Our automation group builds equipment for our own electronics plants. We need an autonomous mobile transport robot with a closed cargo compartment, to carry totes of parts between work benches, stores and lifts. Today people push them on carts through corridors that they share with other staff.

Operators load and unload each tote by hand at the robot. A full tote is too heavy to lift. The parts are sensitive to static charge and dust, so the cargo must be protected from both on the way. The robot works indoors on hard floors with lift sills, seams and standard access ramps, and turns round in narrow aisles. People must be able to see its state and stop it from any side. It charges itself at the docks we already have.

Our technicians service it on site with hand tools, and must be able to change the battery without dismantling the cargo compartment. Cost matters moderately: we want a sound mid-priced machine, and plan few enough that preparation costs count.

| Target or limit | Value |
|---|---|
| Yearly volume | 30 |
| Payload | 100 kg in one tote, 600 × 400 mm, up to 200 mm high |
| Size, ready to travel | at most 1,250 long, 850 wide, 1,550 mm high |
| Turning on the spot | within a 1.5 m circle |
| Mass without load | at most 275 kg |
| Speed on the level, loaded | at least 1.0 m/s |
| Ramp and sill, loaded | 1 in 12; 5 mm from rest |
| Running time | 6 h at a mean 320 W |
| Tote's height when loading | 750 to 1,000 mm |
| Hand force on a full tote | at most 100 N |
| Dock | 48 V, two contacts 84 mm apart, 285 mm above the floor |
| Safety standard | ISO 3691-4 |

---

Sizes are in mm unless marked.

## What the route asks

**1. Load cases.** At the brief's limits the robot weighs 275 + 100 = 375 kg, or 3,680 N. A 1 in 12 ramp pulls back with 3,680 × 0.083 = 305 N, and rolling drag, taken as 2% of the weight, adds about 74 N. The sill is harder. A 100 mm caster wheel meets a 5 mm step at 26 degrees and needs a push of 0.48 times its load.

## Turning in an aisle, with every wheel on the floor

**2. Drive axle in the middle.** Two 200 mm wheels on a 520 track turn the robot by running against each other. The farthest corner, on the front bumper, is 645 from the centre, so it turns in 1.29 m. With the axle 300 farther back, that corner would sweep 1.85 m. Steered wheels would also fit, but need extra drives.

**3. Rockers, not springs.** At a ramp's foot the drive wheels must reach 290/12 × 350/640 = 13 below the line of the casters. On a rigid frame they would hang. Springs set to press half the loaded weight, 1,840 N, would take 68% of the empty robot's 2,700 N and leave the casters light.

So each drive wheel shares a rocker with a rear caster. The pivot is 90 behind the wheel and 260 ahead of the caster's contact, which puts 260/350 = 74% of the rocker's load on the wheel. The front casters share an axle that swings 2 degrees each way. About half the weight is then on the drive wheels, loaded or empty. Five degrees of rocker swing follow about 18 up or down.

**4. Rocker pivot.** The arm is 9.5 steel plate. Its 25 mm pin is case-hardened 16MnCr5 and turns in two flanged bushes in one 60 long bore, so they line up. Wheel and caster bend the pin with 902 N × 48 + 312 N × 18 = 49 N m, about 35 MPa at its undercut.

**5. Motor and reducer.** The ramp needs 19 N m a wheel. At a sill the front casters carry about 1,250 N and need 605 N of push, or 30 N m a wheel. A 1.27 N m servo motor through 25:1 at 90% gives 28 N m continuously, and the reducer allows 70 N m peak. At 2,875 rpm the robot runs at 1.2 m/s. The wheel's middle is only 18 outside that of the reducer's output bearing, so 902 N tilts it with 16 N m. The two brakes hold 2 × 1.3 × 25 / 0.1 = 650 N, twice the ramp's pull.

## Seeing all round, and stopping

**6. An open slot round the base.** Two 270 degree safety scanners on opposite corners look through a slot from 128 to 167 above the floor. The tyres must stay inside it, and end 7 short of the skirts' ledges. A protective stop at 1.5 m/s² takes 0.48 m from full speed, plus the reaction distance, which must be worked out to set the scanners' fields. The contact bumper stands 20 proud, and 60 across the front, but its travel is enough only for docking at 0.1 m/s; the scanners are the main guard. Two stop buttons are on the front and two on the roof.

## A 100 kg tote moved by hand

**7. Free rollers.** On a plain shelf, friction of 0.3 would ask 300 N. A powered conveyor adds a drive and controls where an operator is present anyway. Seven free rollers do it, their tops 885 above the floor. Each is rated 1,500 N, because the whole tote can bear on one as it enters. Guides 406 apart lead it.

**8. A catch that the tote works itself.** Two 19 thick steel pawls on one shaft are pressed down by the entering tote and spring up 16 above the rollers behind it. A lever lowers them for unloading. The tote keeps 9.5 of play, so in a stop it strikes at 0.17 m/s with 1.4 J. At 500 N on each pawl, the 8 thick rubber buffers give about 4.

**9. Clean and free of charge.** A hood, a rear wall and a lid over the deck's service window shield the bay from dust, but don't seal it. An ioniser fan blows across it. The pivots' lined bushes insulate, so earth leads bridge them to the antistatic casters. The hood opens 80 degrees on two 30 N gas springs with friction brakes, and a guard lock holds it in travel.

## Structure and energy

**10. Welded base, bolted cabinet.** The base is a 7.9 steel plate with two folded bridges and a keel, located by tabs and slots. Above the deck stands a frame of 30 × 30 aluminium profile. Moulded shells would need tools that thirty robots a year don't repay. The doors lift off and don't stiffen the frame, so a 30 × 12 bar runs diagonally behind each.

**11. Battery and dock.** 48 V × 50 Ah is 2,400 Wh, against 320 W × 6 h = 1,920 Wh. The 28 kg pack sits low over the front casters. Two silver-plated copper plates face the dock and are dead until docked.

**12. Cables.** Every lead between base and cabinet passes through one of three connectors in the deck, for power, signals and data. Motor leads have slack for the rockers. No cable crosses a wheel or swivel.

## How the pieces are made

- **Frame, arms, brackets:** laser-cut S235, folded or welded. Both seats of a rocker arm are bored in one set-up, so that axle and pivot are parallel.
- **Base covers:** 1.5 and 1.9 steel sheet, where knocks land. **Cabinet covers:** 1.9 aluminium, to save weight high up. Folds need open corners with reliefs.
- **Posts, guides, blocks:** sawn, turned or milled 6061 bar with tapped holes.
- **Pins and hubs:** turned; the pins are hardened and ground.
- **Camera housing:** printed in PA12, because its slanted walls and hangers don't fold from one blank.
- **Hood:** acrylic, draped hot over a simple form.
- **Bought:** motors, reducers, tyres, casters, bushes, rollers, battery, sensors, controls and gas springs.

## Building and servicing it

1. Weld and coat the frame; bolt on the posts and the swing axle.
2. Build each rocker with its drive on the bench, slide it in from the side and cap its pin.
3. Fit servo drives, battery, scanners, skirts and bumper.
4. Fit the deck with its cabinet posts, then the base covers.
5. Set the posts square, then tighten the side braces.
6. Fit the electrics panel and hang the doors, then the floor rails, control band and roller track.
7. Add roof, hood and hatch, and test stops and brakes.

For service, the battery slides out to the left once it is unplugged through the deck's window, both side covers are off and its strap is unscrewed. A motor draws back into the keel's window and lifts out through the deck. Four M16 jacking points raise the robot to change a wheel.

## Check against the brief

| Target | Verdict |
|---|---|
| Volume | Suits these processes; not costed |
| Payload and tote | To be tested; a 200 high tote passes 3 under the roof's front rail |
| Size | Met: 1,124 × 770 × 1,375, within 1,250 × 850 × 1,550 |
| Turning circle | Met: 1.29 m of 1.5 m |
| Mass | Estimated 220 kg; to be weighed |
| Speed | Met: 1.2 m/s on the level, against 1.0; 0.8 m/s on ramps |
| Ramp | Thrust suffices; clearance at its foot, 4 as drawn, is to be tested loaded |
| Sill | To be tested; needs tyre friction of about 0.34 before load shifts |
| Running time | A new battery suffices at 320 W; aged to 80% it has no reserve, so its replacement limit must be set; the mean draw is to be tested |
| Loading height | Met: 885, between 750 and 1,000 |
| Hand force | Estimated 30 N; to be tested |
| Dock | Contacts match at 285, 84 apart; the buyer must confirm that the dock reaches past the bumper, 19 farther out |
| Static and dust | To be tested; the acrylic panes can hold charge and may need a dissipative coat |
| State and stop from any side | Roof tower shows all round, lamps to front and sides; reach to the stop buttons is to be tested |
| ISO 3691-4 | To be assessed |
| Cost | Not costed |

The weakest point is the ramp's foot, which both bumpers clear only narrowly. The front one hangs 28 above the floor, and 292 ahead of its casters' contact the ramp is 292/12 = 24 high, which leaves 4. The rear one is raised to 36, but sinks 24 × 452/380 = 29 as the frame tilts about the rocker pivots, which leaves 7. Tyres and casters that give under load will take some of that. The low bumper is the price of catching feet. The tote's 9.5 of play is the price of a catch that needs no drive.

design.py (build123d, millimetres) builds the pieces and their assembly, and ends with product, the parts list, where each made piece names the folder of its shop programs. Its other words: bodies: what moves as one, the first standing still; joins: how the copies of a body hold; joints: a tree, each at 0 in the pose drawn; stops: copies that meet at the end of a range; loops: pins that close a linkage; couples: gears, screws, belts and cables; rolls: how it runs on the floor; springs: their two ends; cables: drawn only; order: each copy with the way it comes from, and how far; show: about six seconds of the product at work; along: threaded on before the wire is fixed; carries: the load of its use; yearly: how many are made in a year; spec: the ratings, loads, sizes and flows of such a product; drives: what moves each axis; tools: tool points with their payload. Part 1 of 6:

FILE: design.py
"""Autonomous mobile transport robot: a differential-drive base under a closed cargo cabinet.
The robot runs toward -y, +x is its left side. Covers and frame plates have their origin on the floor, under their own middle or the robot's."""
from functools import cache
from math import atan2, ceil, cos, degrees, dist, hypot, radians, sin, sqrt, tan

from build123d import *


# ---------------------------------------------------------------- sheet and plate gauges
T_COVER, T_PANEL, T_BRACKET, T_BRIDGE = 1.52, 1.9, 3.04, 4.76
T_FLOOR, T_DECK, T_FRAME, T_PLATE, T_ARM, T_PANE, T_RUBBER, T_BOARD = 3.04, 6.35, 7.94, 9.53, 19.05, 5, 4, 1.6
SEAM = 1
EDGE_BREAK, CORNER_RELIEF = 0.3, 1  # on the cut edges that a hand meets; the relief in a box corner reaches so far past its bends

# ---------------------------------------------------------------- base
HALF_W, HALF_L, CORNER = 365, 522, 55
SKIRT_LOW, SLOT_LOW, SLOT_HIGH, BASE_SEAM, BASE_TOP = 40, 128, 167, 234, 335
SLOT_DEEP, RISER_LOW, RISER_TOP, SKIRT_FOOT, SKIRT_GAP = 73, 131, 175, 38, 4  # the slot's inner wall and the skirt's foot
SKIRT_SCREW_IN, SIDE_SKIRT_SCREW_X, END_SKIRT_SCREW_X, SKIRT_KEY_HOLE = 28, (-400, -150, 150, 400), (-260, 0, 260), 11
SENSOR_WINDOW, SENSOR_Z, SIDE_SENSOR_X, END_SENSOR_X = (68, 36), 88, 370, 224
STUD_PITCH = 84  # studs of sensors and lamps
SPEAKER_X, SPEAKER_PITCH = 58, (40, 26)
LOUVRE, LOUVRE_PITCH, LOUVRE_Z = (95, 14, 6), 164, 294
END_COVER_HALF, SIDE_SCREW_X, END_SCREW_X = 274, 413, 235
COVER_SCREW_Z, SIDE_SCREW_LOW_Z, END_SCREW_LOW_Z = 254, 235, 222
RECESS_HALF, RECESS_BACK, RECESS_FLOOR, RECESS_ANGLE = 95, 429, 272, 30
CAMERA, CAMERA_ALONG, CAMERA_Z = (90, 25, 25), 130, 305
HOUSING_WALL, HOUSING_FLANGE, HOUSING_LIP = 3, 4, 15
BUMPER, BUMPER_RAIL = 20, 4  # its whole depth stands proud: 3 to switch and 8 to stop from the docking speed of 0.1 m/s
BUMPER_NOSE = 40  # so much further across the front, where it must meet a wall before the hood does
BUMPER_CRANK_Y, TAIL_SCREW_IN, TAIL_LEAD_IN, TAIL_LEAD_HOLE = (400, 440), 10, 12, 11  # the rear run is cranked up, clear of the floor at a ramp's foot
BUMPER_SCREW_X, KICK_BLOCK_L = (-380, -125, 125, 380), 36
SCANNER_IN, SCANNER_LOW, SCANNER_BODY, SCANNER_HEAD, SCANNER_TOP = 45, 70, 80, 58, 165
BLOCK, BLOCK_SCREW_X, SCANNER_SCREW_X, SCANNER_SCREW_Z = (70, 16), 24, 12, (84, 108)
STAY_IN, SIDE_STAY_X = 48, 195  # blocks under the long skirts' ledges
COVER_BRACKET_Z, BRACKET_SCREW, CORNER_STUD_X = (188, 268), (14, 25), 18
CHARGE_Z, CHARGE_X, CHARGE_PLATE, INSULATOR, INSULATOR_POCKET = 285, 42, (60, 36), (200, 60, 14), 4
CHARGE_SCREW_X, INSULATOR_SCREW, TERMINAL_L, TERMINAL_HOLE = 16, (90, 18), 15, 11

# ---------------------------------------------------------------- chassis
PLATE_IN, WHEEL_D, WHEEL_W, TRACK = 18, 200, 50, 520
HUB_D, HUB_INSIDE, HUB_WEB, HUB_PRESS = 160, 144, 8, 0.08
WHEEL_PILOT, WHEEL_PCD, REDUCER_PILOT, REDUCER_PCD, MOTOR_PCD = 40, 50, 90, 109, 70  # faces of a size 90 flange reducer and a 60 mm servo motor
FLANGE_OUT, MOTOR_FACE, BRAKE_FACE, ENCODER_FACE, MOTOR_END = 52, -54, -144, -179, -201  # along the axle from the drive plate
RATIO = 25
DRIVE_X, WHEEL_BAY = 219, (202, 200)  # the base plate is open from there to its edge, and so long
UPRIGHT, PIVOT_UPRIGHT, UPRIGHT_OUT, UPRIGHT_Y, UPRIGHT_SCREW_Y = (40, 50), (60, 50), 210, 130, 13
CASTER_X, CASTER_Y, CASTER_H, CASTER_D, CASTER_TRAIL, CASTER_SWEEP = 230, 320, 128, 100, 30, 93
CASTER_PLATE, CASTER_HOLES = (105, 85, 5), (80, 60)
BRIDGE_HALF, BRIDGE_SPAN, FRONT_BRIDGE_TOP, REAR_BRIDGE_HALF, REAR_BRIDGE_TOP = 235, 220, 158, 208, 215
KEEL_LOW, KEEL_HIGH, KEEL_WINDOW_Y, KEEL_WINDOW_Z = (-165, 130), (-125, 195), (-110, 45), (56, 152)  # the keel is low under the battery and open where the motors draw back
JACK_PAD, JACK_PAD_D, JACK_THREAD = (270, 190), 50, 16
TAB, TAB_DEEP, TAB_PLAY, BRIDGE_TAB_X, RIB_TAB_Y = 40, 7, 0.2, 180, (-130, 80)  # tabs and slots locate what is welded
LEG_SCREW_Z, LEG_KEY_HOLE = (140, 185), 14
POST_X, POST_Y, POST_D = 218, 385, 25
# Three points carry the frame: a rocker on each side, with 74 % of its load on the drive wheel and the rest on a rear caster, and the front casters' swing axle.
# Half the weight lies on the drive wheels, enough to take a sill of 5 from rest. On ramps steeper than 2 degrees the robot runs at 0.8 m/s and stops at 0.75 m/s2.
PIVOT_Y, PIVOT_Z, LIMITER_Z = 90, WHEEL_D / 2, 160
ROCK, SWING = 5, 2  # the drive wheels follow the floor 18 up and down, and the foot of a 1 in 12 ramp asks 13
ARM_BOSS_R, ARM_NOSE, ARM_BACK, ARM_TAIL, CASTER_SEAT_W, CASTER_SHIFT = 64, (26, 45), (190, 74), (45, 18), 100, 10
PIN_D, PIN_PLAY, END_PLAY, PIN_COLLAR, PIN_SEAT, PIN_SEAT_L, PIN_PCD, CAP = 25, 0.05, 0.2, 56, 32, 9, 44, (35, 6)
RELIEF, RELIEF_R, RELIEF_ANGLE = (2.5, 0.3), 0.8, 15  # undercut DIN 509 E 0.8 x 0.3
SEAT_PLAY = 0.02
ARM_CLAMP = ((-85, 40), (90, 52), (240, 52))  # holes that hold the arm on the mill
ARM_EARTH, AXLE_EARTH, PLATE_EARTH = (150, 50), (-70, -300), (-90, -280)
BUSH_D, BUSH_L, BUSH_FLANGE = 28, 20, (35, 1.5)  # ISO 3547 flanged bush 25 x 28 x 21.5, in an H7 bore
LIMITER, LIMITER_HEAD, LIMITER_BUFFER, LIMITER_WINDOW = (16, 20), (22, 4), (24, 12), (30, 8)
BEAM, BEAM_SCREW, AXLE_BUFFER, AXLE_BUFFER_X = (260, 60, 50), (110, 17), 40, 225
LUG, LUG_SCREW_X, AXLE_PIN_L, AXLE_GROOVE, SET_SCREW_L = (70, 25, 80), 22, 120, (9, 1), 20
BATTERY, BATTERY_Y, STRAP_W, STRAP_SCREW, PAD_L, PAD_SQUEEZE = (480, 190, 160), -270, 50, (260, 13), 440, 0.8
SERVO, SERVO_X, SERVO_Y, SERVO_SCREW = (95, 130, 40), 100, 305, (35, 72)
SERVO_PLUG, CHOPPER, MOTOR_CLIP_Y = 16, (60, 130, 30), 180
IMU_AT, IMU_SCREW_X, BUMPER_LEAD = (-70, -130), 28, (60, 465)
DECK_WINDOW, DECK_WINDOW_Y, LID_LAP = (300, 220), -50, 15
SOCKET_Y, SOCKET_CUT, SOCKET_SCREW, SOCKET, SOCKET_UNDER, PLUG_H = 292, (35, 112), (16, 65), (43, 120, 28), 8, 72  # heavy-duty connector, size 24B, fixed on 32 x 130
DATA_SOCKET_X = -230

# ---------------------------------------------------------------- cabinet
CAB_FRONT, CAB_REAR, ROOF, DOOR_HALF, DOOR_TOP, UPPER_LOW = 425, 460, 1120, 413, 817, 820
BAND_FRONT, BAND_LOW, BAND_TOP, CHEEK_FRONT, CHEEK_IN = 515, 705, 868, 525, 276
CHEEK_RETURN, BUTTON_X, BUTTON_Z = 16, (-70, -120, -170), 920  # key switch, reset and brake release on the rear cover
CHARGE_SOCKET_X, CHARGE_SOCKET_L = 120, 25  # for a hand charger, on the rear cover
BAND_STOP_X, BAND_STOP_Z, BAND_SCREW_X, BAND_SCREW_Z = 257, 769, 255, 845
LAMP_WINDOW, LAMP_Z = (64, 38), 758
LENS, LENS_BOSS, LENS_HOLE, LENS_POCKET, LAMP_BOARD = (98, 48, 8), 2, 3.8, (70, 38, 4), (98, 44)
LATCH, LATCH_X, LATCH_Z, LATCH_PIVOT_Z, UPPER_SCREW_Y = (34, 114, 7), 276, 728, 768, 330
LATCH_SCREW_DOWN, CAM_REACH, CAM_SQUARE, DOOR_PIN_Y, DOOR_PIN_IN = (30, 80), 66, 8, 300, 16
PROFILE, PROFILE_CORE, PROFILE_LIP, PROFILE_R = 30, 6.8, 2.2, 2.5  # 30 x 30 profile, slot 8
PROFILE_SLOT = [(4.1, 15), (4.1, 12.8), (8.25, 12.8), (8.25, 10.25), (4, 6)]  # half of a slot
BAND_RAIL_Z, MID_RAIL_Z, FLOOR_RAIL_Y, ROOF_RAIL_Y = 643, 843, (-365, -90, 200), (-75, 315)
BRACE, BRACE_END, BRACE_LOW, BRACE_HIGH = (30, 12), 15, 365, 745  # a flat bar behind each door, from the rear post's foot up to the front post
FLANGE, FLANGE_SCREW_X, ROOF_SCREW_X, COVER_TOP_SCREW_Y = 26, (-220, 0, 220), 308, (-330, 0, 330)
FLOOR_LIP, FLOOR_SCREW_X, WALL_SCREW_UP, WALL_CLIP_Z, WALL_HOLE_Z = 40, 305, 24, (930, 1010), 1060
GUIDE_X, GUIDE, GUIDE_Y, GUIDE_LEAD, GUIDE_EARTH = 209, (12, 40), (-485, 296), (40, 8, 20), (-388, 27)  # a roller track for a 600 x 400 tote
ROLLER, ROLLER_COUNT, LEAD_ROLLER_Y, ROLLER_Y, ROLLER_PITCH, ROLLER_UP, ROLLER_SLOT = (30, 400), 7, -455, -310, 95, 9, (404, 28)  # each bears the whole tote
SPINDLE, SPINDLE_SEAT = (10, 428), 10.2
END_STOP, END_STOP_Y, END_STOP_SCREW_UP, TOTE_BUFFER, TOTE_BUFFER_UP = (12, 50), 284, (12, 30), (18, 8), 38
PAWL_X, PAWL_Y, PAWL_UP, PAWL_SWING = 167, -410, 11, 16  # two pawls on one shaft; pressed down to their stop, they lie 2.5 under the rollers' tops
PAWL_TAIL, PAWL_NOSE, PAWL_TOP, PAWL_HUB, PAWL_BUFFER_UP = 22, 68, 10.5, 10, 19.5  # from the shaft's axis
CATCH_D, CATCH_PIN, CATCH_BUSH, CATCH_FLANGE, CATCH_SPACER = 12, (3, 20), (14, 11), (20, 1), (16, 25)  # ISO 3547 flanged bush 12 x 14 x 12
RELEASE_X, RELEASE_HIGH, RELEASE_BAR, RELEASE_FLAG, RELEASE_ARM = -250, 80, 12, (77, 2.5), (53, 12)  # the lever beside the track
SPRING_D, SPRING_WIRE, SPRING_COILS, SPRING_FREE, SPRING_REACH, SPRING_POCKET = 10, 0.8, 7, 38, 43, (10.5, 5)
BAY_SENSOR, BAY_SENSOR_SCREW, BAY_SENSOR_THREAD, CATCH_SENSOR_Y, TOTE_SENSOR_Y = (26, 40, 12), 12, 8, -452, 117.5
HATCH, HATCH_Z, HATCH_LAP, REAR_FOOT_X = (560, 460), 590, 22, (-190, 0, 190)
ROOF_STOP, ANTENNA, ANTENNA_H, TOWER, STUB, READER = (286, 431), (224, 371), 160, (150, 391), (0, 396), (277, 178)
TOWER_D, TOWER_BODY, TOWER_TIER = 40, 120, 45
TOWER_STUD = 16  # M22 x 1.5, through roof, washer and nut
WINDOW_HALF, WINDOW_Y, WINDOW_SCREW_X = 230, (-58, 350), 214
SLEEVE, SLEEVE_HOLE, TOWER_WASHER = (6.4, 5.3), 7, 80  # sleeves take the screws' load off the acrylic

# ---------------------------------------------------------------- hood
HOOD_HALF, HOOD_Y, HOOD_Z, HOOD_OPEN, HOOD_TOP, HOOD_REAR = 274, -95, 1127, 80, 1126, -102  # the hinge and its swing
BOW_Y, BOW_Z, BOW_R, BOW_UP, BOW_DOWN, BOW_TAIL, BROW_R = -372, 996, 195, 38, 36, 11, 15
RIB_OUT, RIB_LOW, RIB_BACK, RIB_DEEP, HOOD_BAR, HOOD_BAR_Y = 270, 871, -492, 45, (30, 12), -120
PANE_SCREW_Y, PANE_SCREW_ANGLE, HOOD_HINGE_X, HINGE_SCREW_X, HINGE_LEAF = (-200, -430), (-26, 26), 180, 14, 3
STRUT_Y, STRUT_LOW, STRUT_HIGH, STRUT_EYE = -312, 730, 1090, 20  # the gas springs' ends
STRUT_SPARE, SHOULDER_THREAD = 4, 11  # stroke left with the hood shut; ISO 7379 size 8
FAN_D, FAN_Y, FAN_Z, FAN_BACK, FAN_SCREW = 190, -425, 965, 326, 76
LOCK_X, LOCK_Y, LOCK_TOP, ARMATURE_SCREW_Y, ARMATURE_SCREW_Z = 238, -462, 895, -503, (915, 965)

# ---------------------------------------------------------------- electrics panel
PANEL_HALF, POWER_ROW, MIDDLE_ROW, CONTROL_ROW, DIN_HALF, DIN_SCREW_X, END_BRACKET = 310, 415, 595, 790, 260, (-240, 0, 240), (10, 44, 36)
ROWS = {  # a rail's height and the place of its left end bracket's face; its devices side by side, with width, height and depth
    (POWER_ROW, 245): {"Isolator": (45, 80, 70), "Fuse holder": (27, 80, 70), "Charge contactor": (55, 90, 90), "Drive contactor": (55, 90, 90),
                       "Power terminals": (120, 80, 70), "Control terminals": (90, 70, 55), "Converter": (40, 125, 110)},
    (CONTROL_ROW, 110): {"Standby battery": (110, 100, 70), "Wireless client": (45, 110, 90), "Ethernet switch": (50, 110, 90), "Safety controller": (150, 100, 110)}}
DUCT, DUCT_WALL, DUCT_SLOT, DUCT_PITCH, DUCT_X, DUCT_SPAN, DUCT_SCREW_X = (40, 80), 2, 12, 20, 290, 166, ((-200, 0, 200), (-60, 60))
FLOOR_HOLE, CATCH_HOLE, TOTE_HOLE, PANEL_HOLE, SMALL_GROMMET, LARGE_GROMMET = (242, -413), (-300, CATCH_SENSOR_Y), (90, TOTE_SENSOR_Y), (220, 620), 30, 40
PANEL_EARTH, FRAME_EARTH = (220, 570), (185, 185)
CLIP, CLIP_WALL, CLIP_TAB = (40, 24, 10), 2, 14  # cable saddles
LANE_X, LANE_CLIP_Y, POWER_CLIP, SIGNAL_CLIP, RAIL_CLIP_X = -285, (-340, -110, 120), (90, 130), (-70, 130), 200
COMPUTER, COMPUTER_AT, COMPUTER_SCREW = (220, 64, 120), (-130, MIDDLE_ROW), (118, 20)
PORT, PORT_PITCH, PORT_EDGE, DATA_PORTS = (15, 12, 8), 16, 30, {"Ethernet switch": 5, "Wireless client": 4, "Safety controller": 1}  # data sockets, all facing the hatch
COMPUTER_PORTS, COMPUTER_PORT_EDGE = (9, 3), 16  # lower and upper row
IO_BOARD, IO_BOARD_AT, IO_BOARD_HOLES, STANDOFF_L = (130, 84), (110, MIDDLE_ROW), (120, 74), 10
IO_PLUGS = {"supply": (-44, -33), "bus": (-22, -33), "tower": (-36, 33), "front lamp": (-16, 33), "left lamp": (-2, 33), "right lamp": (12, 33), "fan": (26, 33)}

# ---------------------------------------------------------------- fasteners
PITCH = {3: 0.5, 4: 0.7, 5: 0.8, 6: 1, 8: 1.25, 16: 2}
BLIND, PROFILE_THREAD = {3: 9, 4: 11, 5: 11, 6: 10, 8: 20}, 22  # depths of blind threads
CLEAR = {3: 3.4, 4: 4.5, 5: 5.5, 6: 6.6, 8: 9}
CAP_HEAD = {3: (5.5, 2.5), 4: (7, 3), 5: (8.5, 4), 6: (10, 5), 8: (13, 6)}  # ISO 4762: head, key
BUTTON_HEAD = {3: (5.7, 1.65, 2), 4: (7.6, 2.2, 2.5), 5: (9.5, 2.75, 3), 6: (10.5, 3.3, 4), 8: (14, 4.4, 5)}  # ISO 7380: head, height, key
NUT = {3: (5.5, 2.4), 4: (7, 3.2), 6: (10, 5.2)}  # ISO 4032: flats, height
CLINCH = {4: (5.4, 7.9), 5: (6.4, 8.7)}  # shank, body
STOP_HOLE, ANTENNA_HOLE, KEY_HOLE, PANE_HOLE, SUNK_HEAD = 22.3, 6.5, 6.6, 4, {4: 9.2, 5: 11.4}
DOWEL_D, LEAD_IN, POCKET_R = 6, 0.5, 5.5
DOWEL_SEAT, DOWEL_NOSE = 5.98, (5.8, 5)  # the wheel's stepped pin is tight in the hub and free in the flange's 6 H7 hole
DOOR_PIN_SEAT = 5.97  # reamed under size, so that the m6 pins stay tight in aluminium

# ---------------------------------------------------------------- sizes that follow from the others
AXLE_Z, PLATE_LOW, DECK_LOW = WHEEL_D / 2, SKIRT_LOW - T_FRAME, BASE_TOP - T_DECK
ROCKER_TOP, REAR_BRIDGE_LOW, BUMPER_LOW = CASTER_H + T_PLATE, REAR_BRIDGE_TOP - T_BRIDGE, PLATE_LOW - BUMPER_RAIL
HUB_IN = TRACK / 2 - WHEEL_W / 2 - DRIVE_X
UPRIGHT_X, PIVOT_X = UPRIGHT_OUT - UPRIGHT[0] / 2, UPRIGHT_OUT - PIVOT_UPRIGHT[0] / 2
FRONT_LEGS, REAR_LEGS = (-CASTER_Y - BRIDGE_SPAN / 2, -CASTER_Y + BRIDGE_SPAN / 2), (PIVOT_Y + PIVOT_UPRIGHT[1] / 2, CASTER_Y + BRIDGE_SPAN / 2)
PIN_STEP, PIN_GRIP = DRIVE_X - UPRIGHT_OUT - BUSH_FLANGE[1] - END_PLAY, PIVOT_UPRIGHT[0] + 2 * (BUSH_FLANGE[1] + END_PLAY)
LIMITER_REACH = (UPRIGHT_Y + PIVOT_Y, LIMITER_Z - PIVOT_Z)
LIMITER_TRAVEL = round(2 * hypot(*LIMITER_REACH) * sin(radians(ROCK)), 1)
SWING_Z, LUG_Y = CASTER_H - BEAM[2] / 2, BEAM[1] / 2 + BUSH_FLANGE[1] + END_PLAY + LUG[1] / 2
BLOCK_IN, LEDGE_LOW = SCANNER_IN + SCANNER_BODY / 2, SLOT_LOW - T_COVER
CORNER_STUD_Z = (SLOT_HIGH + BASE_SEAM) / 2
RAIL_X, RAIL_Y = HALF_W - T_PANEL - PROFILE / 2, CAB_FRONT - T_PANEL - PROFILE / 2
FRAME_TOP = ROOF - T_PANEL
TOP_RAIL_Z, INSIDE_HALF = FRAME_TOP - PROFILE / 2, RAIL_X - PROFILE / 2
BRACE_SPAN, BRACE_SLOPE = hypot(2 * RAIL_Y, BRACE_HIGH - BRACE_LOW), degrees(atan2(BRACE_HIGH - BRACE_LOW, 2 * RAIL_Y))
BRACE_L = round(BRACE_SPAN + 2 * BRACE_END)
FRONT_TOP, FLOOR_LOW = BAND_RAIL_Z + PROFILE / 2 + T_PANEL, MID_RAIL_Z + PROFILE / 2
PANEL_Y, FLOOR_REAR = FLOOR_RAIL_Y[2] + PROFILE / 2, ROOF_RAIL_Y[1] - PROFILE / 2
FLOOR_TOP, PANEL_FACE, RIB_IN = FLOOR_LOW + T_FLOOR, PANEL_Y + T_PANEL, RIB_OUT - T_FRAME
ROLLER_Z, GUIDE_IN = FLOOR_TOP + ROLLER_UP, GUIDE_X - GUIDE[0] / 2
PAWL_Z, PAWL_FACE = FLOOR_TOP + PAWL_UP, PAWL_NOSE * cos(radians(PAWL_SWING)) - PAWL_TOP * sin(radians(PAWL_SWING))
CATCH_SHAFT_X, SPRING_FITTED = (RELEASE_X - 10, GUIDE_IN + GUIDE[0]), PAWL_UP + RELEASE_ARM[1] + SPRING_POCKET[1]
LOW_DUCT, HIGH_DUCT = MIDDLE_ROW - DUCT_SPAN / 2, MIDDLE_ROW + DUCT_SPAN / 2
DUCT_L = (2 * (DUCT_X - DUCT_WALL) - DUCT[0], DUCT_SPAN + DUCT[0])
MODULES = {name: (left - sum(before[0] for before in list(row.values())[:k]) - size[0] / 2, z, size) for (z, left), row in ROWS.items() for k, (name, size) in enumerate(row.items())}
DEVICES = MODULES | {"Computer": (*COMPUTER_AT, COMPUTER)}
STRUT_X, STRUT_SHUT = RIB_IN - STRUT_EYE / 2, STRUT_HIGH - STRUT_LOW
CAMERA_BACK = HOUSING_WALL + 0.5 + CAMERA[2]
RECESS_RUN = (HALF_L - T_COVER - RECESS_BACK) / sin(radians(RECESS_ANGLE))
RECESS_MOUTH = RECESS_HALF + RECESS_RUN * cos(radians(RECESS_ANGLE))
STRUT_OPEN = Vector(STRUT_Y - HOOD_Y, STRUT_HIGH - HOOD_Z).rotate(Axis.Z, -HOOD_OPEN) + Vector(HOOD_Y - STRUT_Y, HOOD_Z - STRUT_LOW)
STROKE = ceil(STRUT_OPEN.length - STRUT_SHUT)

# ---------------------------------------------------------------- places; a screw's place is under its head, with z pointing out of the work
UP, DOWN, LEFT, RIGHT, FRONT, REAR = (0, 0, 1), (0, 0, -1), (1, 0, 0), (-1, 0, 0), (0, -1, 0), (0, 1, 0)
BOTH = (1, -1)
BELOW, ABOVE = (Align.CENTER, Align.CENTER, Align.MAX), (Align.CENTER, Align.CENTER, Align.MIN)


def at(x, y, z, way=UP):
    return Plane((x, y, z), x_dir=REAR if abs(way[0]) == 1 else LEFT, z_dir=way).location


def each(frames, places):
    return [frame * place for frame in frames for place in places]


def sunk(places, depth):
    return [place * Pos(0, 0, -depth) for place in places]


def behind(places, depth):
    """On the far side of a wall, facing the other way."""
    return [place * Pos(0, 0, -depth) * Rot(180, 0, 0) for place in places]


def circle_of(count, pcd, z, way=UP, start=0):
    return [Rot(0, 0, start + 360 * k / count) * at(pcd / 2, 0, z, way) for k in range(count)]


def bow(angle, r):
    return BOW_Y - r * cos(radians(angle)), BOW_Z + r * sin(radians(angle))


# A cover's own frame has x along its face and y pointing into the robot.
TURNS = [Rot(0, 0, 0), Rot(0, 0, 180)]
SIDES = [turn * Pos(HALF_W, 0) * Rot(0, 0, 90) for turn in TURNS]
ENDS = [turn * Pos(0, -HALF_L) for turn in TURNS]
CORNERS = [Pos(sx * (HALF_W - CORNER / 2), sy * (HALF_L - CORNER / 2)) * Rot(0, 0, 45 + 90 * k) for k, (sx, sy) in enumerate([(1, -1), (1, 1), (-1, 1), (-1, -1)])]
SCANNER_CORNERS, PLAIN_CORNERS = CORNERS[0::2], CORNERS[1::2]
FRONT_CORNERS, REAR_CORNERS = CORNERS[0::3], CORNERS[1:3]

AXLES = [turn * at(DRIVE_X, 0, AXLE_Z, LEFT) for turn in TURNS]
REDUCER_SCREWS = circle_of(8, REDUCER_PCD, -8, DOWN, 22.5)
MOTOR_SCREWS = circle_of(4, MOTOR_PCD, MOTOR_FACE - 8, DOWN, 45)
WHEEL_SCREWS = circle_of(6, WHEEL_PCD, FLANGE_OUT + HUB_WEB)
WHEEL_DOWEL = circle_of(1, WHEEL_PCD, FLANGE_OUT + HUB_WEB, start=30)
UPRIGHTS = [Pos(s * UPRIGHT_X, -UPRIGHT_Y) * turn for s, turn in zip(BOTH, TURNS)]
PIVOT_UPRIGHTS = [Pos(s * PIVOT_X, PIVOT_Y) for s in BOTH]
LEG_SCREWS = [at(0, PIVOT_UPRIGHT[1] / 2 + T_BRIDGE, z, REAR) for z in LEG_SCREW_Z]
UPRIGHT_SCREWS = [at(0, s * UPRIGHT_SCREW_Y, PLATE_LOW, DOWN) for s in BOTH]
CASTERS = [Pos(sx * CASTER_X, sy * CASTER_Y, CASTER_H) for sy in (-1, 1) for sx in BOTH]
CASTER_SCREWS = [at(sx * CASTER_HOLES[0] / 2, sy * CASTER_HOLES[1] / 2, -CASTER_PLATE[2], DOWN) for sx in BOTH for sy in BOTH]
BRIDGE_TABS = [Pos(s * BRIDGE_TAB_X, y - k * T_FRAME / 2) for legs in (FRONT_LEGS, REAR_LEGS) for y, k in zip(legs, (-1, 1)) for s in BOTH]
ARMS = [at(x, 0, AXLE_Z, LEFT) for x in (DRIVE_X, -DRIVE_X - T_PLATE)]
ARM_PIVOT = Pos(PIVOT_Y, PIVOT_Z - AXLE_Z, T_PLATE)
ARM_WINDOW = Pos(-UPRIGHT_Y, LIMITER_Z - AXLE_Z) * Rot(0, 0, -degrees(atan2(*LIMITER_REACH[::-1])))
ARM_CLAMP_HOLES = [at(along, up, T_PLATE) for along, up in ARM_CLAMP]
BUSHES = [at(s * PIVOT_X + k * PIVOT_UPRIGHT[0] / 2, PIVOT_Y, PIVOT_Z, (k, 0, 0)) for s in BOTH for k in BOTH]
PINS = [at(s * DRIVE_X, PIVOT_Y, PIVOT_Z, (s, 0, 0)) for s in BOTH]
PIN_SCREWS = circle_of(4, PIN_PCD, T_PLATE)
PIN_CAPS = behind(PINS, PIN_STEP + PIN_GRIP)
LIMITER_SEAT = at(UPRIGHT[0] / 2, 0, LIMITER_Z, LEFT)
LIMITERS = each(UPRIGHTS, [LIMITER_SEAT])
SWING_AXLE = Pos(0, -CASTER_Y)
AXLE_BUSHES = [at(0, k * BEAM[1] / 2, SWING_Z, (0, k, 0)) for k in BOTH]
BEAM_SCREWS = [at(sx * BEAM_SCREW[0], sy * BEAM_SCREW[1], CASTER_H - BEAM[2], DOWN) for sx in BOTH for sy in BOTH]
LUGS = [SWING_AXLE * Pos(0, k * LUG_Y) for k in BOTH]
LUG_SCREWS = [at(s * LUG_SCREW_X, 0, PLATE_LOW, DOWN) for s in BOTH]
LUG_SET_SCREW = at((PIN_D - PIN_PLAY) / 2 - AXLE_GROOVE[1] + SET_SCREW_L, 0, SWING_Z, LEFT)
JACK_PADS = [at(sx * JACK_PAD[0], sy * JACK_PAD[1], PLATE_LOW, DOWN) for sx in BOTH for sy in BOTH]
FRONT_POSTS = [Pos(s * POST_X, -POST_Y, FRONT_BRIDGE_TOP) for s in BOTH]
REAR_POSTS = [Pos(s * POST_X, POST_Y, REAR_BRIDGE_TOP) for s in BOTH]
POST_SCREWS = behind(FRONT_POSTS, T_FRAME) + behind(REAR_POSTS, T_BRIDGE)
DECK_SCREWS = [at(p.position.X, p.position.Y, BASE_TOP) for p in UPRIGHTS + PIVOT_UPRIGHTS + FRONT_POSTS + REAR_POSTS]
STRAP_SCREWS = [at(sx * STRAP_SCREW[0], -CASTER_Y + sy * STRAP_SCREW[1], FRONT_BRIDGE_TOP + 2 * T_PANEL) for sx in BOTH for sy in BOTH]
SERVOS = [Pos(s * SERVO_X, SERVO_Y, REAR_BRIDGE_TOP) for s in BOTH]
SERVO_SCREWS = [at(sx * SERVO_SCREW[0], sy * SERVO_SCREW[1], 3) for sx in BOTH for sy in BOTH]
CHOPPER_AT = Pos(0, SERVO_Y, REAR_BRIDGE_TOP)
CHOPPER_SCREWS = [at(0, s * SERVO_SCREW[1], 3) for s in BOTH]
IMU_SCREWS = [at(IMU_AT[0] + s * IMU_SCREW_X, IMU_AT[1], SKIRT_LOW + 3) for s in BOTH]
POWER, SIGNAL, DATA = DUCT_X, -DUCT_X, DATA_SOCKET_X
SOCKETS = [Pos(x, SOCKET_Y, BASE_TOP) for x in (POWER, SIGNAL, DATA)]
SOCKET_SCREWS = [at(sx * SOCKET_SCREW[0], sy * SOCKET_SCREW[1], 4) for sx in BOTH for sy in BOTH]
LID_SCREWS = [at(sx * DECK_WINDOW[0] / 2, DECK_WINDOW_Y + sy * DECK_WINDOW[1] / 2, BASE_TOP + T_PANEL) for sx in BOTH for sy in BOTH]

SIDE_SKIRT_SCREWS = [at(x, SKIRT_SCREW_IN, SKIRT_LOW + T_COVER) for x in SIDE_SKIRT_SCREW_X]
END_SKIRT_SCREWS = [at(x, SKIRT_SCREW_IN, BUMPER_LOW, DOWN) for x in END_SKIRT_SCREW_X]
SKIRT_SCREWS = each(ENDS, END_SKIRT_SCREWS)
BUMPER_SCREWS = each(SIDES, [at(x, SKIRT_SCREW_IN, BUMPER_LOW, DOWN) for x in BUMPER_SCREW_X])
KICK_SCREWS = [at(s * BLOCK_SCREW_X, SKIRT_SCREW_IN, BUMPER_LOW, DOWN) for s in BOTH]
TAIL_SCREWS = [at(x, TAIL_SCREW_IN, SKIRT_LOW - BUMPER_RAIL, DOWN) for x in END_SKIRT_SCREW_X]
TAIL_LEAD = at(BUMPER_LEAD[0], TAIL_LEAD_IN, SKIRT_LOW + T_COVER)
FLUSH_SCREWS = sunk(SKIRT_SCREWS[3:] + each(REAR_CORNERS, KICK_SCREWS), BUMPER_RAIL)
SKIRT_NUTS = behind(SKIRT_SCREWS, BUMPER_RAIL + T_FRAME + T_COVER) + behind(each(ENDS[1:], TAIL_SCREWS), BUMPER_RAIL + T_COVER)
SIDE_SENSORS = [at(s * SIDE_SENSOR_X, 0, SENSOR_Z, FRONT) for s in BOTH]
END_SENSORS = [at(s * END_SENSOR_X, 0, SENSOR_Z, FRONT) for s in BOTH]
SENSORS = each(SIDES, SIDE_SENSORS) + each(ENDS, END_SENSORS)
STUDS = [Pos(s * STUD_PITCH / 2, 0) for s in BOTH]
SPEAKERS = [at(s * SPEAKER_X, 0, SENSOR_Z, FRONT) for s in BOTH]
SPEAKER_SCREWS = [Pos(sx * SPEAKER_PITCH[0] / 2, sy * SPEAKER_PITCH[1] / 2) for sx in BOTH for sy in BOTH]
BLOCK_SCREWS = [at(s * BLOCK_SCREW_X, BLOCK_IN + BLOCK[1] / 2, PLATE_LOW, DOWN) for s in BOTH]
LEDGE_SCREWS = [at(s * BLOCK_SCREW_X, BLOCK_IN + BLOCK[1] / 2, SLOT_LOW) for s in BOTH]
CORNER_LEDGE_SCREWS = sunk(LEDGE_SCREWS, T_COVER - T_PANEL)
SIDE_STAYS, END_STAYS = [Pos(s * SIDE_STAY_X, STAY_IN - BLOCK_IN) for s in BOTH], [Pos(0, STAY_IN - BLOCK_IN)]
BLOCKS = CORNERS + each(SIDES, SIDE_STAYS) + each(ENDS, END_STAYS)
SCANNER_SCREWS = [at(s * SCANNER_SCREW_X, BLOCK_IN + BLOCK[1], z, REAR) for s in BOTH for z in SCANNER_SCREW_Z]
SIDE_COVER_SCREWS = [at(s * SIDE_SCREW_X, 0, z, FRONT) for s in BOTH for z in (COVER_SCREW_Z, SIDE_SCREW_LOW_Z)]
UPPER_END_SCREWS = [at(s * END_SCREW_X, 0, COVER_SCREW_Z, FRONT) for s in BOTH]
LOWER_END_SCREWS = [at(s * END_SCREW_X, 0, END_SCREW_LOW_Z, FRONT) for s in BOTH]
BASE_COVER_SCREWS = each(SIDES, SIDE_COVER_SCREWS) + each(ENDS, UPPER_END_SCREWS + LOWER_END_SCREWS)
CORNER_STUDS = [at(s * CORNER_STUD_X, 0, CORNER_STUD_Z, FRONT) for s in BOTH]
CORNER_COVERS = [TURNS[0], Pos(0, 0, 2 * CORNER_STUD_Z) * Rot(180, 0, 0), TURNS[1], Pos(0, 0, 2 * CORNER_STUD_Z) * Rot(0, 180, 0)]
BRACKET_SCREWS = each(CORNERS, [at(s * BRACKET_SCREW[0], BRACKET_SCREW[1], DECK_LOW - T_BRACKET, DOWN) for s in BOTH])
RECESS_WALLS = [Pos(s * RECESS_HALF, -RECESS_BACK) * Rot(0, 0, -s * RECESS_ANGLE) * Pos(s * CAMERA_ALONG, 0) for s in BOTH]
CAMERAS = each(RECESS_WALLS, [at(0, CAMERA_BACK - CAMERA[2], CAMERA_Z, FRONT)])
CAMERA_WINDOWS = each(RECESS_WALLS, [at(0, 0, CAMERA_Z, FRONT)])
CAMERA_SCREWS = [at(s * 22.5, 0, -CAMERA[2] - HOUSING_FLANGE, DOWN) for s in BOTH]
HOUSING_SCREWS = [wall * at(-s * 85, 16, DECK_LOW - HOUSING_FLANGE, DOWN) for s, wall in zip(BOTH, RECESS_WALLS)] + [at(s * 60, 16 - RECESS_BACK, DECK_LOW - HOUSING_FLANGE, DOWN) for s in BOTH]
CHARGER = at(0, T_COVER, CHARGE_Z, FRONT)
CHARGE_PLATES = [Pos(s * CHARGE_X, 0, -INSULATOR_POCKET) for s in BOTH]
CHARGE_SCREWS = [at(s * CHARGE_SCREW_X, 0, INSULATOR_POCKET - INSULATOR[2], DOWN) for s in BOTH]
CHARGE_TERMINAL = at(0, 0, 0, DOWN)
TERMINAL_POSTS = each(each([ENDS[1] * CHARGER], CHARGE_PLATES), [CHARGE_TERMINAL])
INSULATOR_SCREWS = [at(sx * INSULATOR_SCREW[0], sy * INSULATOR_SCREW[1], T_COVER) for sx in BOTH for sy in BOTH]

CABINET_POSTS = [Pos(sx * RAIL_X, sy * RAIL_Y, BASE_TOP) for sy in (-1, 1) for sx in BOTH]
SIDE_RAIL_L, CROSS_RAIL_L, CABINET_POST_L = 2 * RAIL_Y - PROFILE, 2 * INSIDE_HALF, FRAME_TOP - T_PANEL - BASE_TOP
MID_RAILS, TOP_RAILS = ([at(s * RAIL_X, -SIDE_RAIL_L / 2, z, REAR) for s in BOTH] for z in (MID_RAIL_Z, TOP_RAIL_Z))
CROSS_RAILS = [at(-INSIDE_HALF, y, z, LEFT) for y, z in [(-RAIL_Y, BAND_RAIL_Z), *((y, MID_RAIL_Z) for y in FLOOR_RAIL_Y), *((y, TOP_RAIL_Z) for y in ROOF_RAIL_Y)]]
SIDE_RAIL_SCREWS, CROSS_RAIL_SCREWS = ([at(0, 0, -PROFILE_LIP, DOWN), at(0, 0, length + PROFILE_LIP)] for length in (SIDE_RAIL_L, CROSS_RAIL_L))
BRACES = [Pos(s * (INSIDE_HALF - BRACE[1] / 2), 0, (BRACE_LOW + BRACE_HIGH) / 2) * Rot(-BRACE_SLOPE, 0, 0) * turn for s, turn in zip(BOTH, TURNS)]
BRACE_HOLES = [at(-BRACE[1] / 2, s * BRACE_SPAN / 2, 0, RIGHT) for s in BOTH]
BRACE_NUTS = [at(s * INSIDE_HALF, y, z, (-s, 0, 0)) * Rot(0, 0, 90) for s in BOTH for y, z in ((RAIL_Y, BRACE_LOW), (-RAIL_Y, BRACE_HIGH))]
BAND_LIP_SCREWS = [at(x, -RAIL_Y, FRONT_TOP + T_PANEL) for x in FLANGE_SCREW_X]
FRONT_FOOT_SCREWS = [at(x, 15 - CAB_FRONT, BASE_TOP + T_PANEL) for x in (-280, 0, 280)]
REAR_FOOT_SCREWS = [at(x, CAB_REAR - 15, BASE_TOP + T_PANEL) for x in REAR_FOOT_X]
PANEL_FOOT_SCREWS = [at(x, FLOOR_RAIL_Y[2], BASE_TOP + T_PANEL) for x in FLANGE_SCREW_X]
PANEL_TOP_SCREWS = [at(s * (PANEL_HALF - 15), PANEL_FACE, MID_RAIL_Z, REAR) for s in BOTH]
FLOOR_SCREWS = [at(s * FLOOR_SCREW_X, y, FLOOR_TOP) for y in FLOOR_RAIL_Y[1:] for s in BOTH]
GUIDE_SCREWS = [at(s * GUIDE_X, y, FLOOR_TOP + GUIDE[1]) for y in FLOOR_RAIL_Y for s in BOTH]
GUIDE_FOOT_SCREWS = [at(s * GUIDE_X, PAWL_Y - PAWL_TAIL, FLOOR_LOW, DOWN) for s in BOTH]
ROLLERS = [at(0, y, ROLLER_Z, LEFT) for y in (LEAD_ROLLER_Y, *(ROLLER_Y + k * ROLLER_PITCH for k in range(ROLLER_COUNT - 1)))]
SPINDLE_SEATS = [at(s * GUIDE_IN, roller.position.Y, ROLLER_Z, (-s, 0, 0)) for s in BOTH for roller in ROLLERS]
END_STOP_SCREWS = [at(s * (GUIDE_IN + GUIDE[0]), END_STOP_Y, FLOOR_TOP + up, (s, 0, 0)) for s in BOTH for up in END_STOP_SCREW_UP]
STOP_BUFFERS = [at(s * PAWL_X, END_STOP_Y - END_STOP[0] / 2, FLOOR_TOP + TOTE_BUFFER_UP, FRONT) for s in BOTH]
# On the catch shaft, a piece's own x points into the bay and its y upward.
CATCH = at(0, PAWL_Y, PAWL_Z, LEFT)
PAWLS, RELEASE = [Pos(0, 0, s * PAWL_X - T_ARM / 2) for s in BOTH], Pos(0, 0, RELEASE_X - T_ARM / 2)
PAWL_BUFFER, PAWL_PIN = at(PAWL_FACE, PAWL_BUFFER_UP, T_ARM / 2, LEFT), Rot(0, 0, PAWL_SWING) * at(0, PAWL_TOP, T_ARM / 2, REAR)
RELEASE_PIN, RELEASE_POCKET = at(PAWL_HUB, 0, T_ARM / 2, LEFT), at(SPRING_REACH, RELEASE_ARM[1], T_ARM / 2, FRONT)
CATCH_PINS = each(PAWLS, sunk([PAWL_PIN], PAWL_TOP)) + each([RELEASE], sunk([RELEASE_PIN], PAWL_HUB))
CATCH_BUSHES = [at(s * GUIDE_IN, PAWL_Y, PAWL_Z, (-s, 0, 0)) for s in BOTH]
CATCH_SPACERS = [at(s * (PAWL_X + T_ARM / 2), PAWL_Y, PAWL_Z, (s, 0, 0)) for s in BOTH]
SPRING_SEAT = Pos(RELEASE_X, PAWL_Y + SPRING_REACH, FLOOR_TOP)
CATCH_SENSOR_AT, TOTE_SENSOR_AT = Pos(RELEASE_X, CATCH_SENSOR_Y, FLOOR_TOP), Pos(0, TOTE_SENSOR_Y, FLOOR_TOP)
BAY_SENSOR_SCREWS = [at(0, s * BAY_SENSOR_SCREW, -T_FLOOR, DOWN) for s in BOTH]
WALL_FOOT_SCREWS = [at(x, FLOOR_REAR + T_FLOOR, FLOOR_TOP + WALL_SCREW_UP, REAR) for x in FLANGE_SCREW_X]
WALL_TOP_SCREWS = [at(x, FLOOR_REAR - T_PANEL, TOP_RAIL_Z, FRONT) for x in FLANGE_SCREW_X[::2]]
WALL_GROMMET = at(READER[0], FLOOR_REAR, WALL_HOLE_Z, REAR)
STRUT_FOOT_SCREWS = [at(s * x, FLOOR_RAIL_Y[0], MID_RAIL_Z - PROFILE / 2 - T_BRIDGE, DOWN) for s in BOTH for x in (284, 310)]
BAND_SCREWS = [at(s * BAND_SCREW_X, -BAND_FRONT, BAND_SCREW_Z, FRONT) for s in BOTH]
UPPER_SCREWS = [at(s * HALF_W, k * UPPER_SCREW_Y, MID_RAIL_Z, (s, 0, 0)) for s in BOTH for k in BOTH]
COVER_TOP_SCREWS = [at(s * RAIL_X, y, ROOF) for s in BOTH for y in COVER_TOP_SCREW_Y]
ROOF_SCREWS = [at(s * ROOF_SCREW_X, y, ROOF) for y in ROOF_RAIL_Y for s in BOTH]
ROOF_EDGE_SCREWS = [at(x, CAB_REAR - 15, ROOF) for x in FLANGE_SCREW_X]
WINDOW_SCREWS = [at(s * WINDOW_SCREW_X, y, ROOF + T_PANE) for y in (WINDOW_Y[0] + 14, ROOF_RAIL_Y[1]) for s in BOTH]
HATCH_SCREWS = [at(sx * (HATCH[0] + HATCH_LAP) / 2, CAB_REAR + T_PANEL, HATCH_Z + k * HATCH[1] / 2, REAR) for sx in BOTH for k in (-1, 0, 1)]
DOOR_PINS = [at(s * DOOR_PIN_Y, DOOR_PIN_IN, BASE_TOP) for s in BOTH]
DOOR_LATCHES = [at(s * LATCH_X, 0, LATCH_PIVOT_Z, FRONT) for s in BOTH]
LATCHES = each(SIDES, DOOR_LATCHES)
LATCH_SCREWS = [at(0, -down, -T_PANEL, DOWN) for down in LATCH_SCREW_DOWN]
CAM_DEEP = T_PANEL + PROFILE
DOOR_LAMP = at(0, 0, LAMP_Z, FRONT)
LAMPS = [at(0, -BAND_FRONT, LAMP_Z, FRONT), *each(SIDES, [DOOR_LAMP])]
BAND_STOPS = [at(s * BAND_STOP_X, -BAND_FRONT, BAND_STOP_Z, FRONT) for s in BOTH]
ROOF_STOPS = [at(s * ROOF_STOP[0], ROOF_STOP[1], ROOF) for s in BOTH]
BUTTONS = [at(x, CAB_REAR, BUTTON_Z, REAR) for x in BUTTON_X]
CHARGE_SOCKET = at(CHARGE_SOCKET_X, CAB_REAR, BUTTON_Z, REAR)
ISOLATOR_HANDLE = at(MODULES["Isolator"][0], CAB_REAR + T_PANEL, POWER_ROW, REAR)
ANTENNAS = [at(s * ANTENNA[0], ANTENNA[1], ROOF) for s in BOTH]
TOWER_AT, STUB_AT, READER_AT = at(*TOWER, ROOF), at(*STUB, ROOF), at(*READER, ROOF)
READER_SCREWS = [at(s * 28, 0, -T_PANEL, DOWN) for s in BOTH]

HOOD_BAR_Z = HOOD_TOP - T_PANE - HOOD_BAR[1] / 2
HOOD_BAR_SCREWS = [at(s * RIB_OUT, HOOD_BAR_Y + k * 7, HOOD_BAR_Z, (s, 0, 0)) for s in BOTH for k in BOTH]
PANE_SCREW_X = RIB_OUT - T_FRAME / 2
PANE_SCREWS = [place for s in BOTH for place in [*(at(s * PANE_SCREW_X, y, HOOD_TOP) for y in PANE_SCREW_Y),
                                                 *(at(s * PANE_SCREW_X, *bow(a, BOW_R), (0, -cos(radians(a)), sin(radians(a)))) for a in PANE_SCREW_ANGLE)]]
HOOD_HINGES = [Pos(s * HOOD_HINGE_X, HOOD_Y, HOOD_Z) for s in BOTH]
FIXED_LEAF_SCREWS = [at(s * HINGE_SCREW_X, ROOF_RAIL_Y[0] - HOOD_Y, ROOF + HINGE_LEAF - HOOD_Z) for s in BOTH]
MOVING_LEAF_SCREWS = [at(s * HINGE_SCREW_X, HOOD_BAR_Y - HOOD_Y, HOOD_TOP + HINGE_LEAF - HOOD_Z) for s in BOTH]
STRUTS = [Pos(s * STRUT_X, STRUT_Y, STRUT_LOW) for s in BOTH]
STRUT_PINS = [at(s * RIB_IN, STRUT_Y, z, (-s, 0, 0)) for z in (STRUT_LOW, STRUT_HIGH) for s in BOTH]
HOOD_STOPS = [at(s * PANE_SCREW_X, 12 - BAND_FRONT, BAND_TOP, DOWN) for s in BOTH]
LOCK_SCREWS = [at(LOCK_X, LOCK_Y + s * 15, FLOOR_LOW, DOWN) for s in BOTH]
ARMATURE_SCREWS = [at(RIB_IN - 5, ARMATURE_SCREW_Y, z, RIGHT) for z in ARMATURE_SCREW_Z]
FAN_AT = at(FAN_BACK, FAN_Y, FAN_Z, RIGHT)

FAN_SCREWS = [at(sx * FAN_SCREW, sy * FAN_SCREW, 4) for sx in BOTH for sy in BOTH]
FAN_FOOT_SCREWS = [at(FAN_BACK - 16, FAN_Y + s * 25, FLOOR_TOP + T_BRACKET) for s in BOTH]
FLOOR_GROMMETS = [Pos(*place, FLOOR_TOP) for place in (FLOOR_HOLE, CATCH_HOLE, TOTE_HOLE)]


def on_panel(x, z, out=0):
    return Plane((x, PANEL_FACE + out, z), x_dir=RIGHT, z_dir=REAR).location


PANEL_GROMMET = on_panel(*PANEL_HOLE)
DIN_RAILS = [on_panel(0, z) for z in (POWER_ROW, CONTROL_ROW)]
DIN_SCREWS = [at(x, 0, 1) for x in DIN_SCREW_X]
END_BRACKETS = [on_panel(x, z) for (z, left), row in ROWS.items() for x in (left - sum(size[0] for size in row.values()) - END_BRACKET[0] / 2, left + END_BRACKET[0] / 2)]
LEVEL_DUCTS, RISING_DUCTS = [on_panel(0, z) for z in (LOW_DUCT, HIGH_DUCT)], [on_panel(s * DUCT_X, MIDDLE_ROW) * Rot(0, 0, 90 * s) for s in BOTH]
LEVEL_DUCT_SCREWS, RISING_DUCT_SCREWS = ([at(x, 0, DUCT_WALL) for x in row] for row in DUCT_SCREW_X)
DUCT_SCREWS = each(LEVEL_DUCTS, LEVEL_DUCT_SCREWS) + each(RISING_DUCTS, RISING_DUCT_SCREWS)
COMPUTER_SCREWS = [at(sx * COMPUTER_SCREW[0], sy * COMPUTER_SCREW[1], 3) for sx in BOTH for sy in BOTH]
BRIDGE_EARTH_SCREWS = [at(s * FRAME_EARTH[0], FRAME_EARTH[1], REAR_BRIDGE_TOP) for s in BOTH]
ARM_EARTH_SCREWS = [at(s * (DRIVE_X + T_PLATE), ARM_EARTH[0], AXLE_Z + ARM_EARTH[1], (s, 0, 0)) for s in BOTH]
AXLE_EARTH_SCREW, PLATE_EARTH_SCREW = at(*AXLE_EARTH, ROCKER_TOP), at(*PLATE_EARTH, SKIRT_LOW)
GUIDE_EARTH_SCREW = at(GUIDE_IN + GUIDE[0], GUIDE_EARTH[0], FLOOR_TOP + GUIDE_EARTH[1], LEFT)
EARTH_SCREWS = [on_panel(*PANEL_EARTH), *BRIDGE_EARTH_SCREWS, *ARM_EARTH_SCREWS, AXLE_EARTH_SCREW, PLATE_EARTH_SCREW, GUIDE_EARTH_SCREW]
PANEL_NUTS = sunk(each(DIN_RAILS, DIN_SCREWS), 1) + sunk(each([on_panel(*COMPUTER_AT)], COMPUTER_SCREWS), 3) + EARTH_SCREWS[:1] + sunk(DUCT_SCREWS, DUCT_WALL)
IO_BOARD_PLACE = on_panel(*IO_BOARD_AT, STANDOFF_L - T_PANEL)
IO_BOARD_SCREWS = [at(sx * IO_BOARD_HOLES[0] / 2, sy * IO_BOARD_HOLES[1] / 2, T_BOARD) for sx in BOTH for sy in BOTH]
DECK_CLIPS = [at(x, y, DECK_LOW, DOWN) for x, y in [*((LANE_X, y) for y in LANE_CLIP_Y), POWER_CLIP, SIGNAL_CLIP]]
RAIL_CLIPS = [at(s * RAIL_CLIP_X, FLOOR_RAIL_Y[k], MID_RAIL_Z - PROFILE / 2, DOWN) for k in (0, 1) for s in BOTH]
MOTOR_CLIPS = [at(s * SERVO_X, MOTOR_CLIP_Y, REAR_BRIDGE_TOP) for s in BOTH]
WALL_CLIPS = [at(s * DUCT_X, FLOOR_REAR, z, REAR) for s in BOTH for z in WALL_CLIP_Z]
CLIPS = DECK_CLIPS + RAIL_CLIPS + MOTOR_CLIPS + WALL_CLIPS
CLIP_SCREW = [at((CLIP[0] + CLIP_TAB) / 2, 0, CLIP_WALL)]
WALL_NUTS = behind(WALL_FOOT_SCREWS, T_FLOOR + T_PANEL) + behind(each(WALL_CLIPS, CLIP_SCREW), CLIP_WALL + T_PANEL)

# Slot nuts, rail by rail; each lies under a screw, its place on the rail's face.
SLOT_NUTS = {
    "Cross rail-1": sunk(BAND_LIP_SCREWS, 2 * T_PANEL),
    "Cross rail-2": sunk(GUIDE_SCREWS[:2], GUIDE[1] + T_FLOOR) + sunk(STRUT_FOOT_SCREWS, T_BRIDGE) + sunk(each(RAIL_CLIPS[:2], CLIP_SCREW), CLIP_WALL),
    "Cross rail-3": sunk(GUIDE_SCREWS[2:4], GUIDE[1] + T_FLOOR) + sunk(FLOOR_SCREWS[:2], T_FLOOR) + sunk(each(RAIL_CLIPS[2:], CLIP_SCREW), CLIP_WALL),
    "Cross rail-4": sunk(GUIDE_SCREWS[4:], GUIDE[1] + T_FLOOR) + sunk(FLOOR_SCREWS[2:], T_FLOOR) + sunk(PANEL_TOP_SCREWS, T_PANEL),
    "Cross rail-5": sunk(ROOF_SCREWS[:2], T_PANEL) + sunk(each(HOOD_HINGES, FIXED_LEAF_SCREWS), HINGE_LEAF + T_PANEL),
    "Cross rail-6": sunk(ROOF_SCREWS[2:], T_PANEL) + sunk(WINDOW_SCREWS[2:], T_PANE + T_PANEL) + sunk(WALL_TOP_SCREWS, T_PANEL),
    "Mid rail-1": sunk(UPPER_SCREWS[:2], T_PANEL), "Mid rail-2": sunk(UPPER_SCREWS[2:], T_PANEL),
    "Top rail-1": each(sunk(COVER_TOP_SCREWS[:3], T_PANEL), [Rot(0, 0, 90)]), "Top rail-2": each(sunk(COVER_TOP_SCREWS[3:], T_PANEL), [Rot(0, 0, 90)])}


# ---------------------------------------------------------------- features that many pieces share
def section(plane, points, t, r=None):
    """Folded sheet seen along its bends. The points run along one face, with the metal on their left; r is the inside radius, or one for each bend."""
    points = [Vector(*p) for p in points]
    ways = [(b - a).normalized() for a, b in zip(points, points[1:])]
    lefts = [Vector(-w.Y, w.X) for w in ways]
    radii = r if isinstance(r, list) else [r or t] * len(points)
    with BuildSketch(plane) as sketch:
        with BuildLine():
            for off in (0, t):
                here = points[0] + lefts[0] * off
                for k, corner in enumerate(points[1:-1]):
                    turn = atan2(ways[k].cross(ways[k + 1]).Z, ways[k].dot(ways[k + 1]))
                    back = (radii[k] + t * (turn > 0)) * abs(tan(turn / 2))
                    start = corner - ways[k] * back + lefts[k] * off
                    Line(here, start)
                    here = corner + ways[k + 1] * back + lefts[k + 1] * off
                    TangentArc(start, here, tangent=ways[k])
                Line(here, points[-1] + lefts[-1] * off)
            Line(points[0], points[0] + lefts[0] * t)
            Line(points[-1], points[-1] + lefts[-1] * t)
        make_face()
    return sketch.sketch


def outline(plane, points):
    with BuildSketch(plane) as sketch:
        Polygon(*points, align=None)
    return sketch.sketch


def octagon(inset):
    """The base's outline, so far inside the covers' faces."""
    w, l, c = HALF_W - inset, HALF_L - inset, CORNER - inset * (2 - sqrt(2))
    return [(w - c, -l), (w, c - l), (w, l - c), (w - c, l), (c - w, l), (-w, l - c), (-w, c - l), (c - w, -l)]


def block(x, y, z, mode=Mode.ADD):
    """A block between two values on each axis."""
    with Locations((sum(x) / 2, sum(y) / 2, sum(z) / 2)):
        Box(abs(x[1] - x[0]), abs(y[1] - y[0]), abs(z[1] - z[0]), mode=mode)


def disc(d, z, mode=Mode.ADD):
    """A round body about the z axis, between two heights."""
    with Locations((0, 0, sum(z) / 2)):
        Cylinder(d / 2, abs(z[1] - z[0]), mode=mode)


def holes(places, d, depth):
    with Locations(*places):
        Cylinder(d / 2, depth, align=BELOW, mode=Mode.SUBTRACT)


def tapped(places, m):
    """Blind threads, drilled three pitches deeper."""
    holes(places, m, BLIND[m])
    holes(places, round(m - PITCH[m] + 0.01, 1), BLIND[m] + 3 * PITCH[m])


def bore(place, d, length):
    """A bore right through, with a lead-in at each end."""
    with Locations(place, *behind([place], length)):
        CounterSinkHole(d / 2, d / 2 + LEAD_IN, length, 90)


def windows(places, size, r, depth):
    with BuildSketch(*[Plane(place) for place in places]) as sketch:
        RectangleRounded(*size[:2], r)
    extrude(sketch.sketch, -depth, mode=Mode.SUBTRACT)


def flange(plane, points, width, t):
    """A flange folded off a wall's edge between two bend reliefs; the points run from the wall through the bend to the tip, or back."""
    with BuildSketch(plane) as relief:
        with Locations(points[1]):
            Rectangle(5 * t, 5 * t)
    extrude(relief.sketch, width / 2 + t, both=True, mode=Mode.SUBTRACT)
    extrude(section(plane, points, t), width / 2, both=True)


def break_edges(t, size):
    """Brushed onto the cut edges of a folded cover, on both faces; round holes stay square. With size 0 the cover is as the laser and the brake leave it."""
    beside = {}
    for face in faces():
        for edge in face.edges():
            beside.setdefault(edge, []).append(face.normal_at(edge @ 0.5))
    square = [edge for edge, normals in beside.items() if len(normals) == 2 and abs(normals[0].dot(normals[1])) < 0.01]
    if size:
        chamfer([edge for edge in square if not edge.is_closed and round(edge.length, 3) != t], size)


# ================================================================ main frame, rockers and swing axle
def make_base_plate():
    slot = (TAB + 2 * TAB_PLAY, T_FRAME + 2 * TAB_PLAY)
    with BuildPart() as plate:
        with BuildSketch(Plane.XY.offset(PLATE_LOW)):
            Polygon(*octagon(PLATE_IN), align=None)
            with Locations(*[(s * CASTER_X, -CASTER_Y) for s in BOTH]):
                Circle(CASTER_SWEEP, mode=Mode.SUBTRACT)
            with Locations(*[(s * CASTER_X, CASTER_Y - CASTER_SHIFT / 2) for s in BOTH]):
                SlotCenterToCenter(CASTER_SHIFT, 2 * CASTER_SWEEP, rotation=90, mode=Mode.SUBTRACT)
            with GridLocations(2 * HALF_W, 0, 2, 1):
                RectangleRounded(2 * (HALF_W - WHEEL_BAY[0]), WHEEL_BAY[1], 15, mode=Mode.SUBTRACT)
            with Locations((0, CASTER_Y)):
                RectangleRounded(200, 160, 20, mode=Mode.SUBTRACT)
            with Locations(*BRIDGE_TABS, *[Pos(0, y) * Rot(0, 0, 90) for y in RIB_TAB_Y]):
                Rectangle(*slot, mode=Mode.SUBTRACT)
        extrude(amount=T_FRAME)
        holes(each(UPRIGHTS + PIVOT_UPRIGHTS, UPRIGHT_SCREWS) + each(LUGS, LUG_SCREWS), CLEAR[8], 20)
        holes(SKIRT_SCREWS + each(BLOCKS, BLOCK_SCREWS) + each(CORNERS, KICK_SCREWS), CLEAR[5], 20)
        with Locations(*FLUSH_SCREWS):
            CounterSinkHole(CLEAR[5] / 2, SUNK_HEAD[5] / 2, T_FRAME, 90)
        holes(each(SIDES, SIDE_SKIRT_SCREWS) + BUMPER_SCREWS, 5, 20)
        holes(IMU_SCREWS + [PLATE_EARTH_SCREW], 4, 20)
        holes(JACK_PADS, JACK_THREAD, T_FRAME)
        holes([at(BUMPER_LEAD[0], -BUMPER_LEAD[1], SKIRT_LOW)], 20, T_FRAME)
    return plate.part


def make_jack_pad():
    """Takes a toe jack from below or, with the side cover off, a jacking screw from above, clear of the bumper."""
    with BuildPart() as pad:
        disc(JACK_PAD_D, (0, T_FRAME))
        holes([at(0, 0, T_FRAME)], JACK_THREAD, T_FRAME)
    return pad.part


def bridge_tabs(legs, t):
    """Two tabs under each leg; their outer faces lie against the base plate's slots."""
    for y in ((legs[0], legs[0] + t), (legs[1] - t, legs[1])):
        for x in (BRIDGE_TAB_X, -BRIDGE_TAB_X):
            block((x - TAB / 2, x + TAB / 2), y, (SKIRT_LOW - TAB_DEEP, SKIRT_LOW))
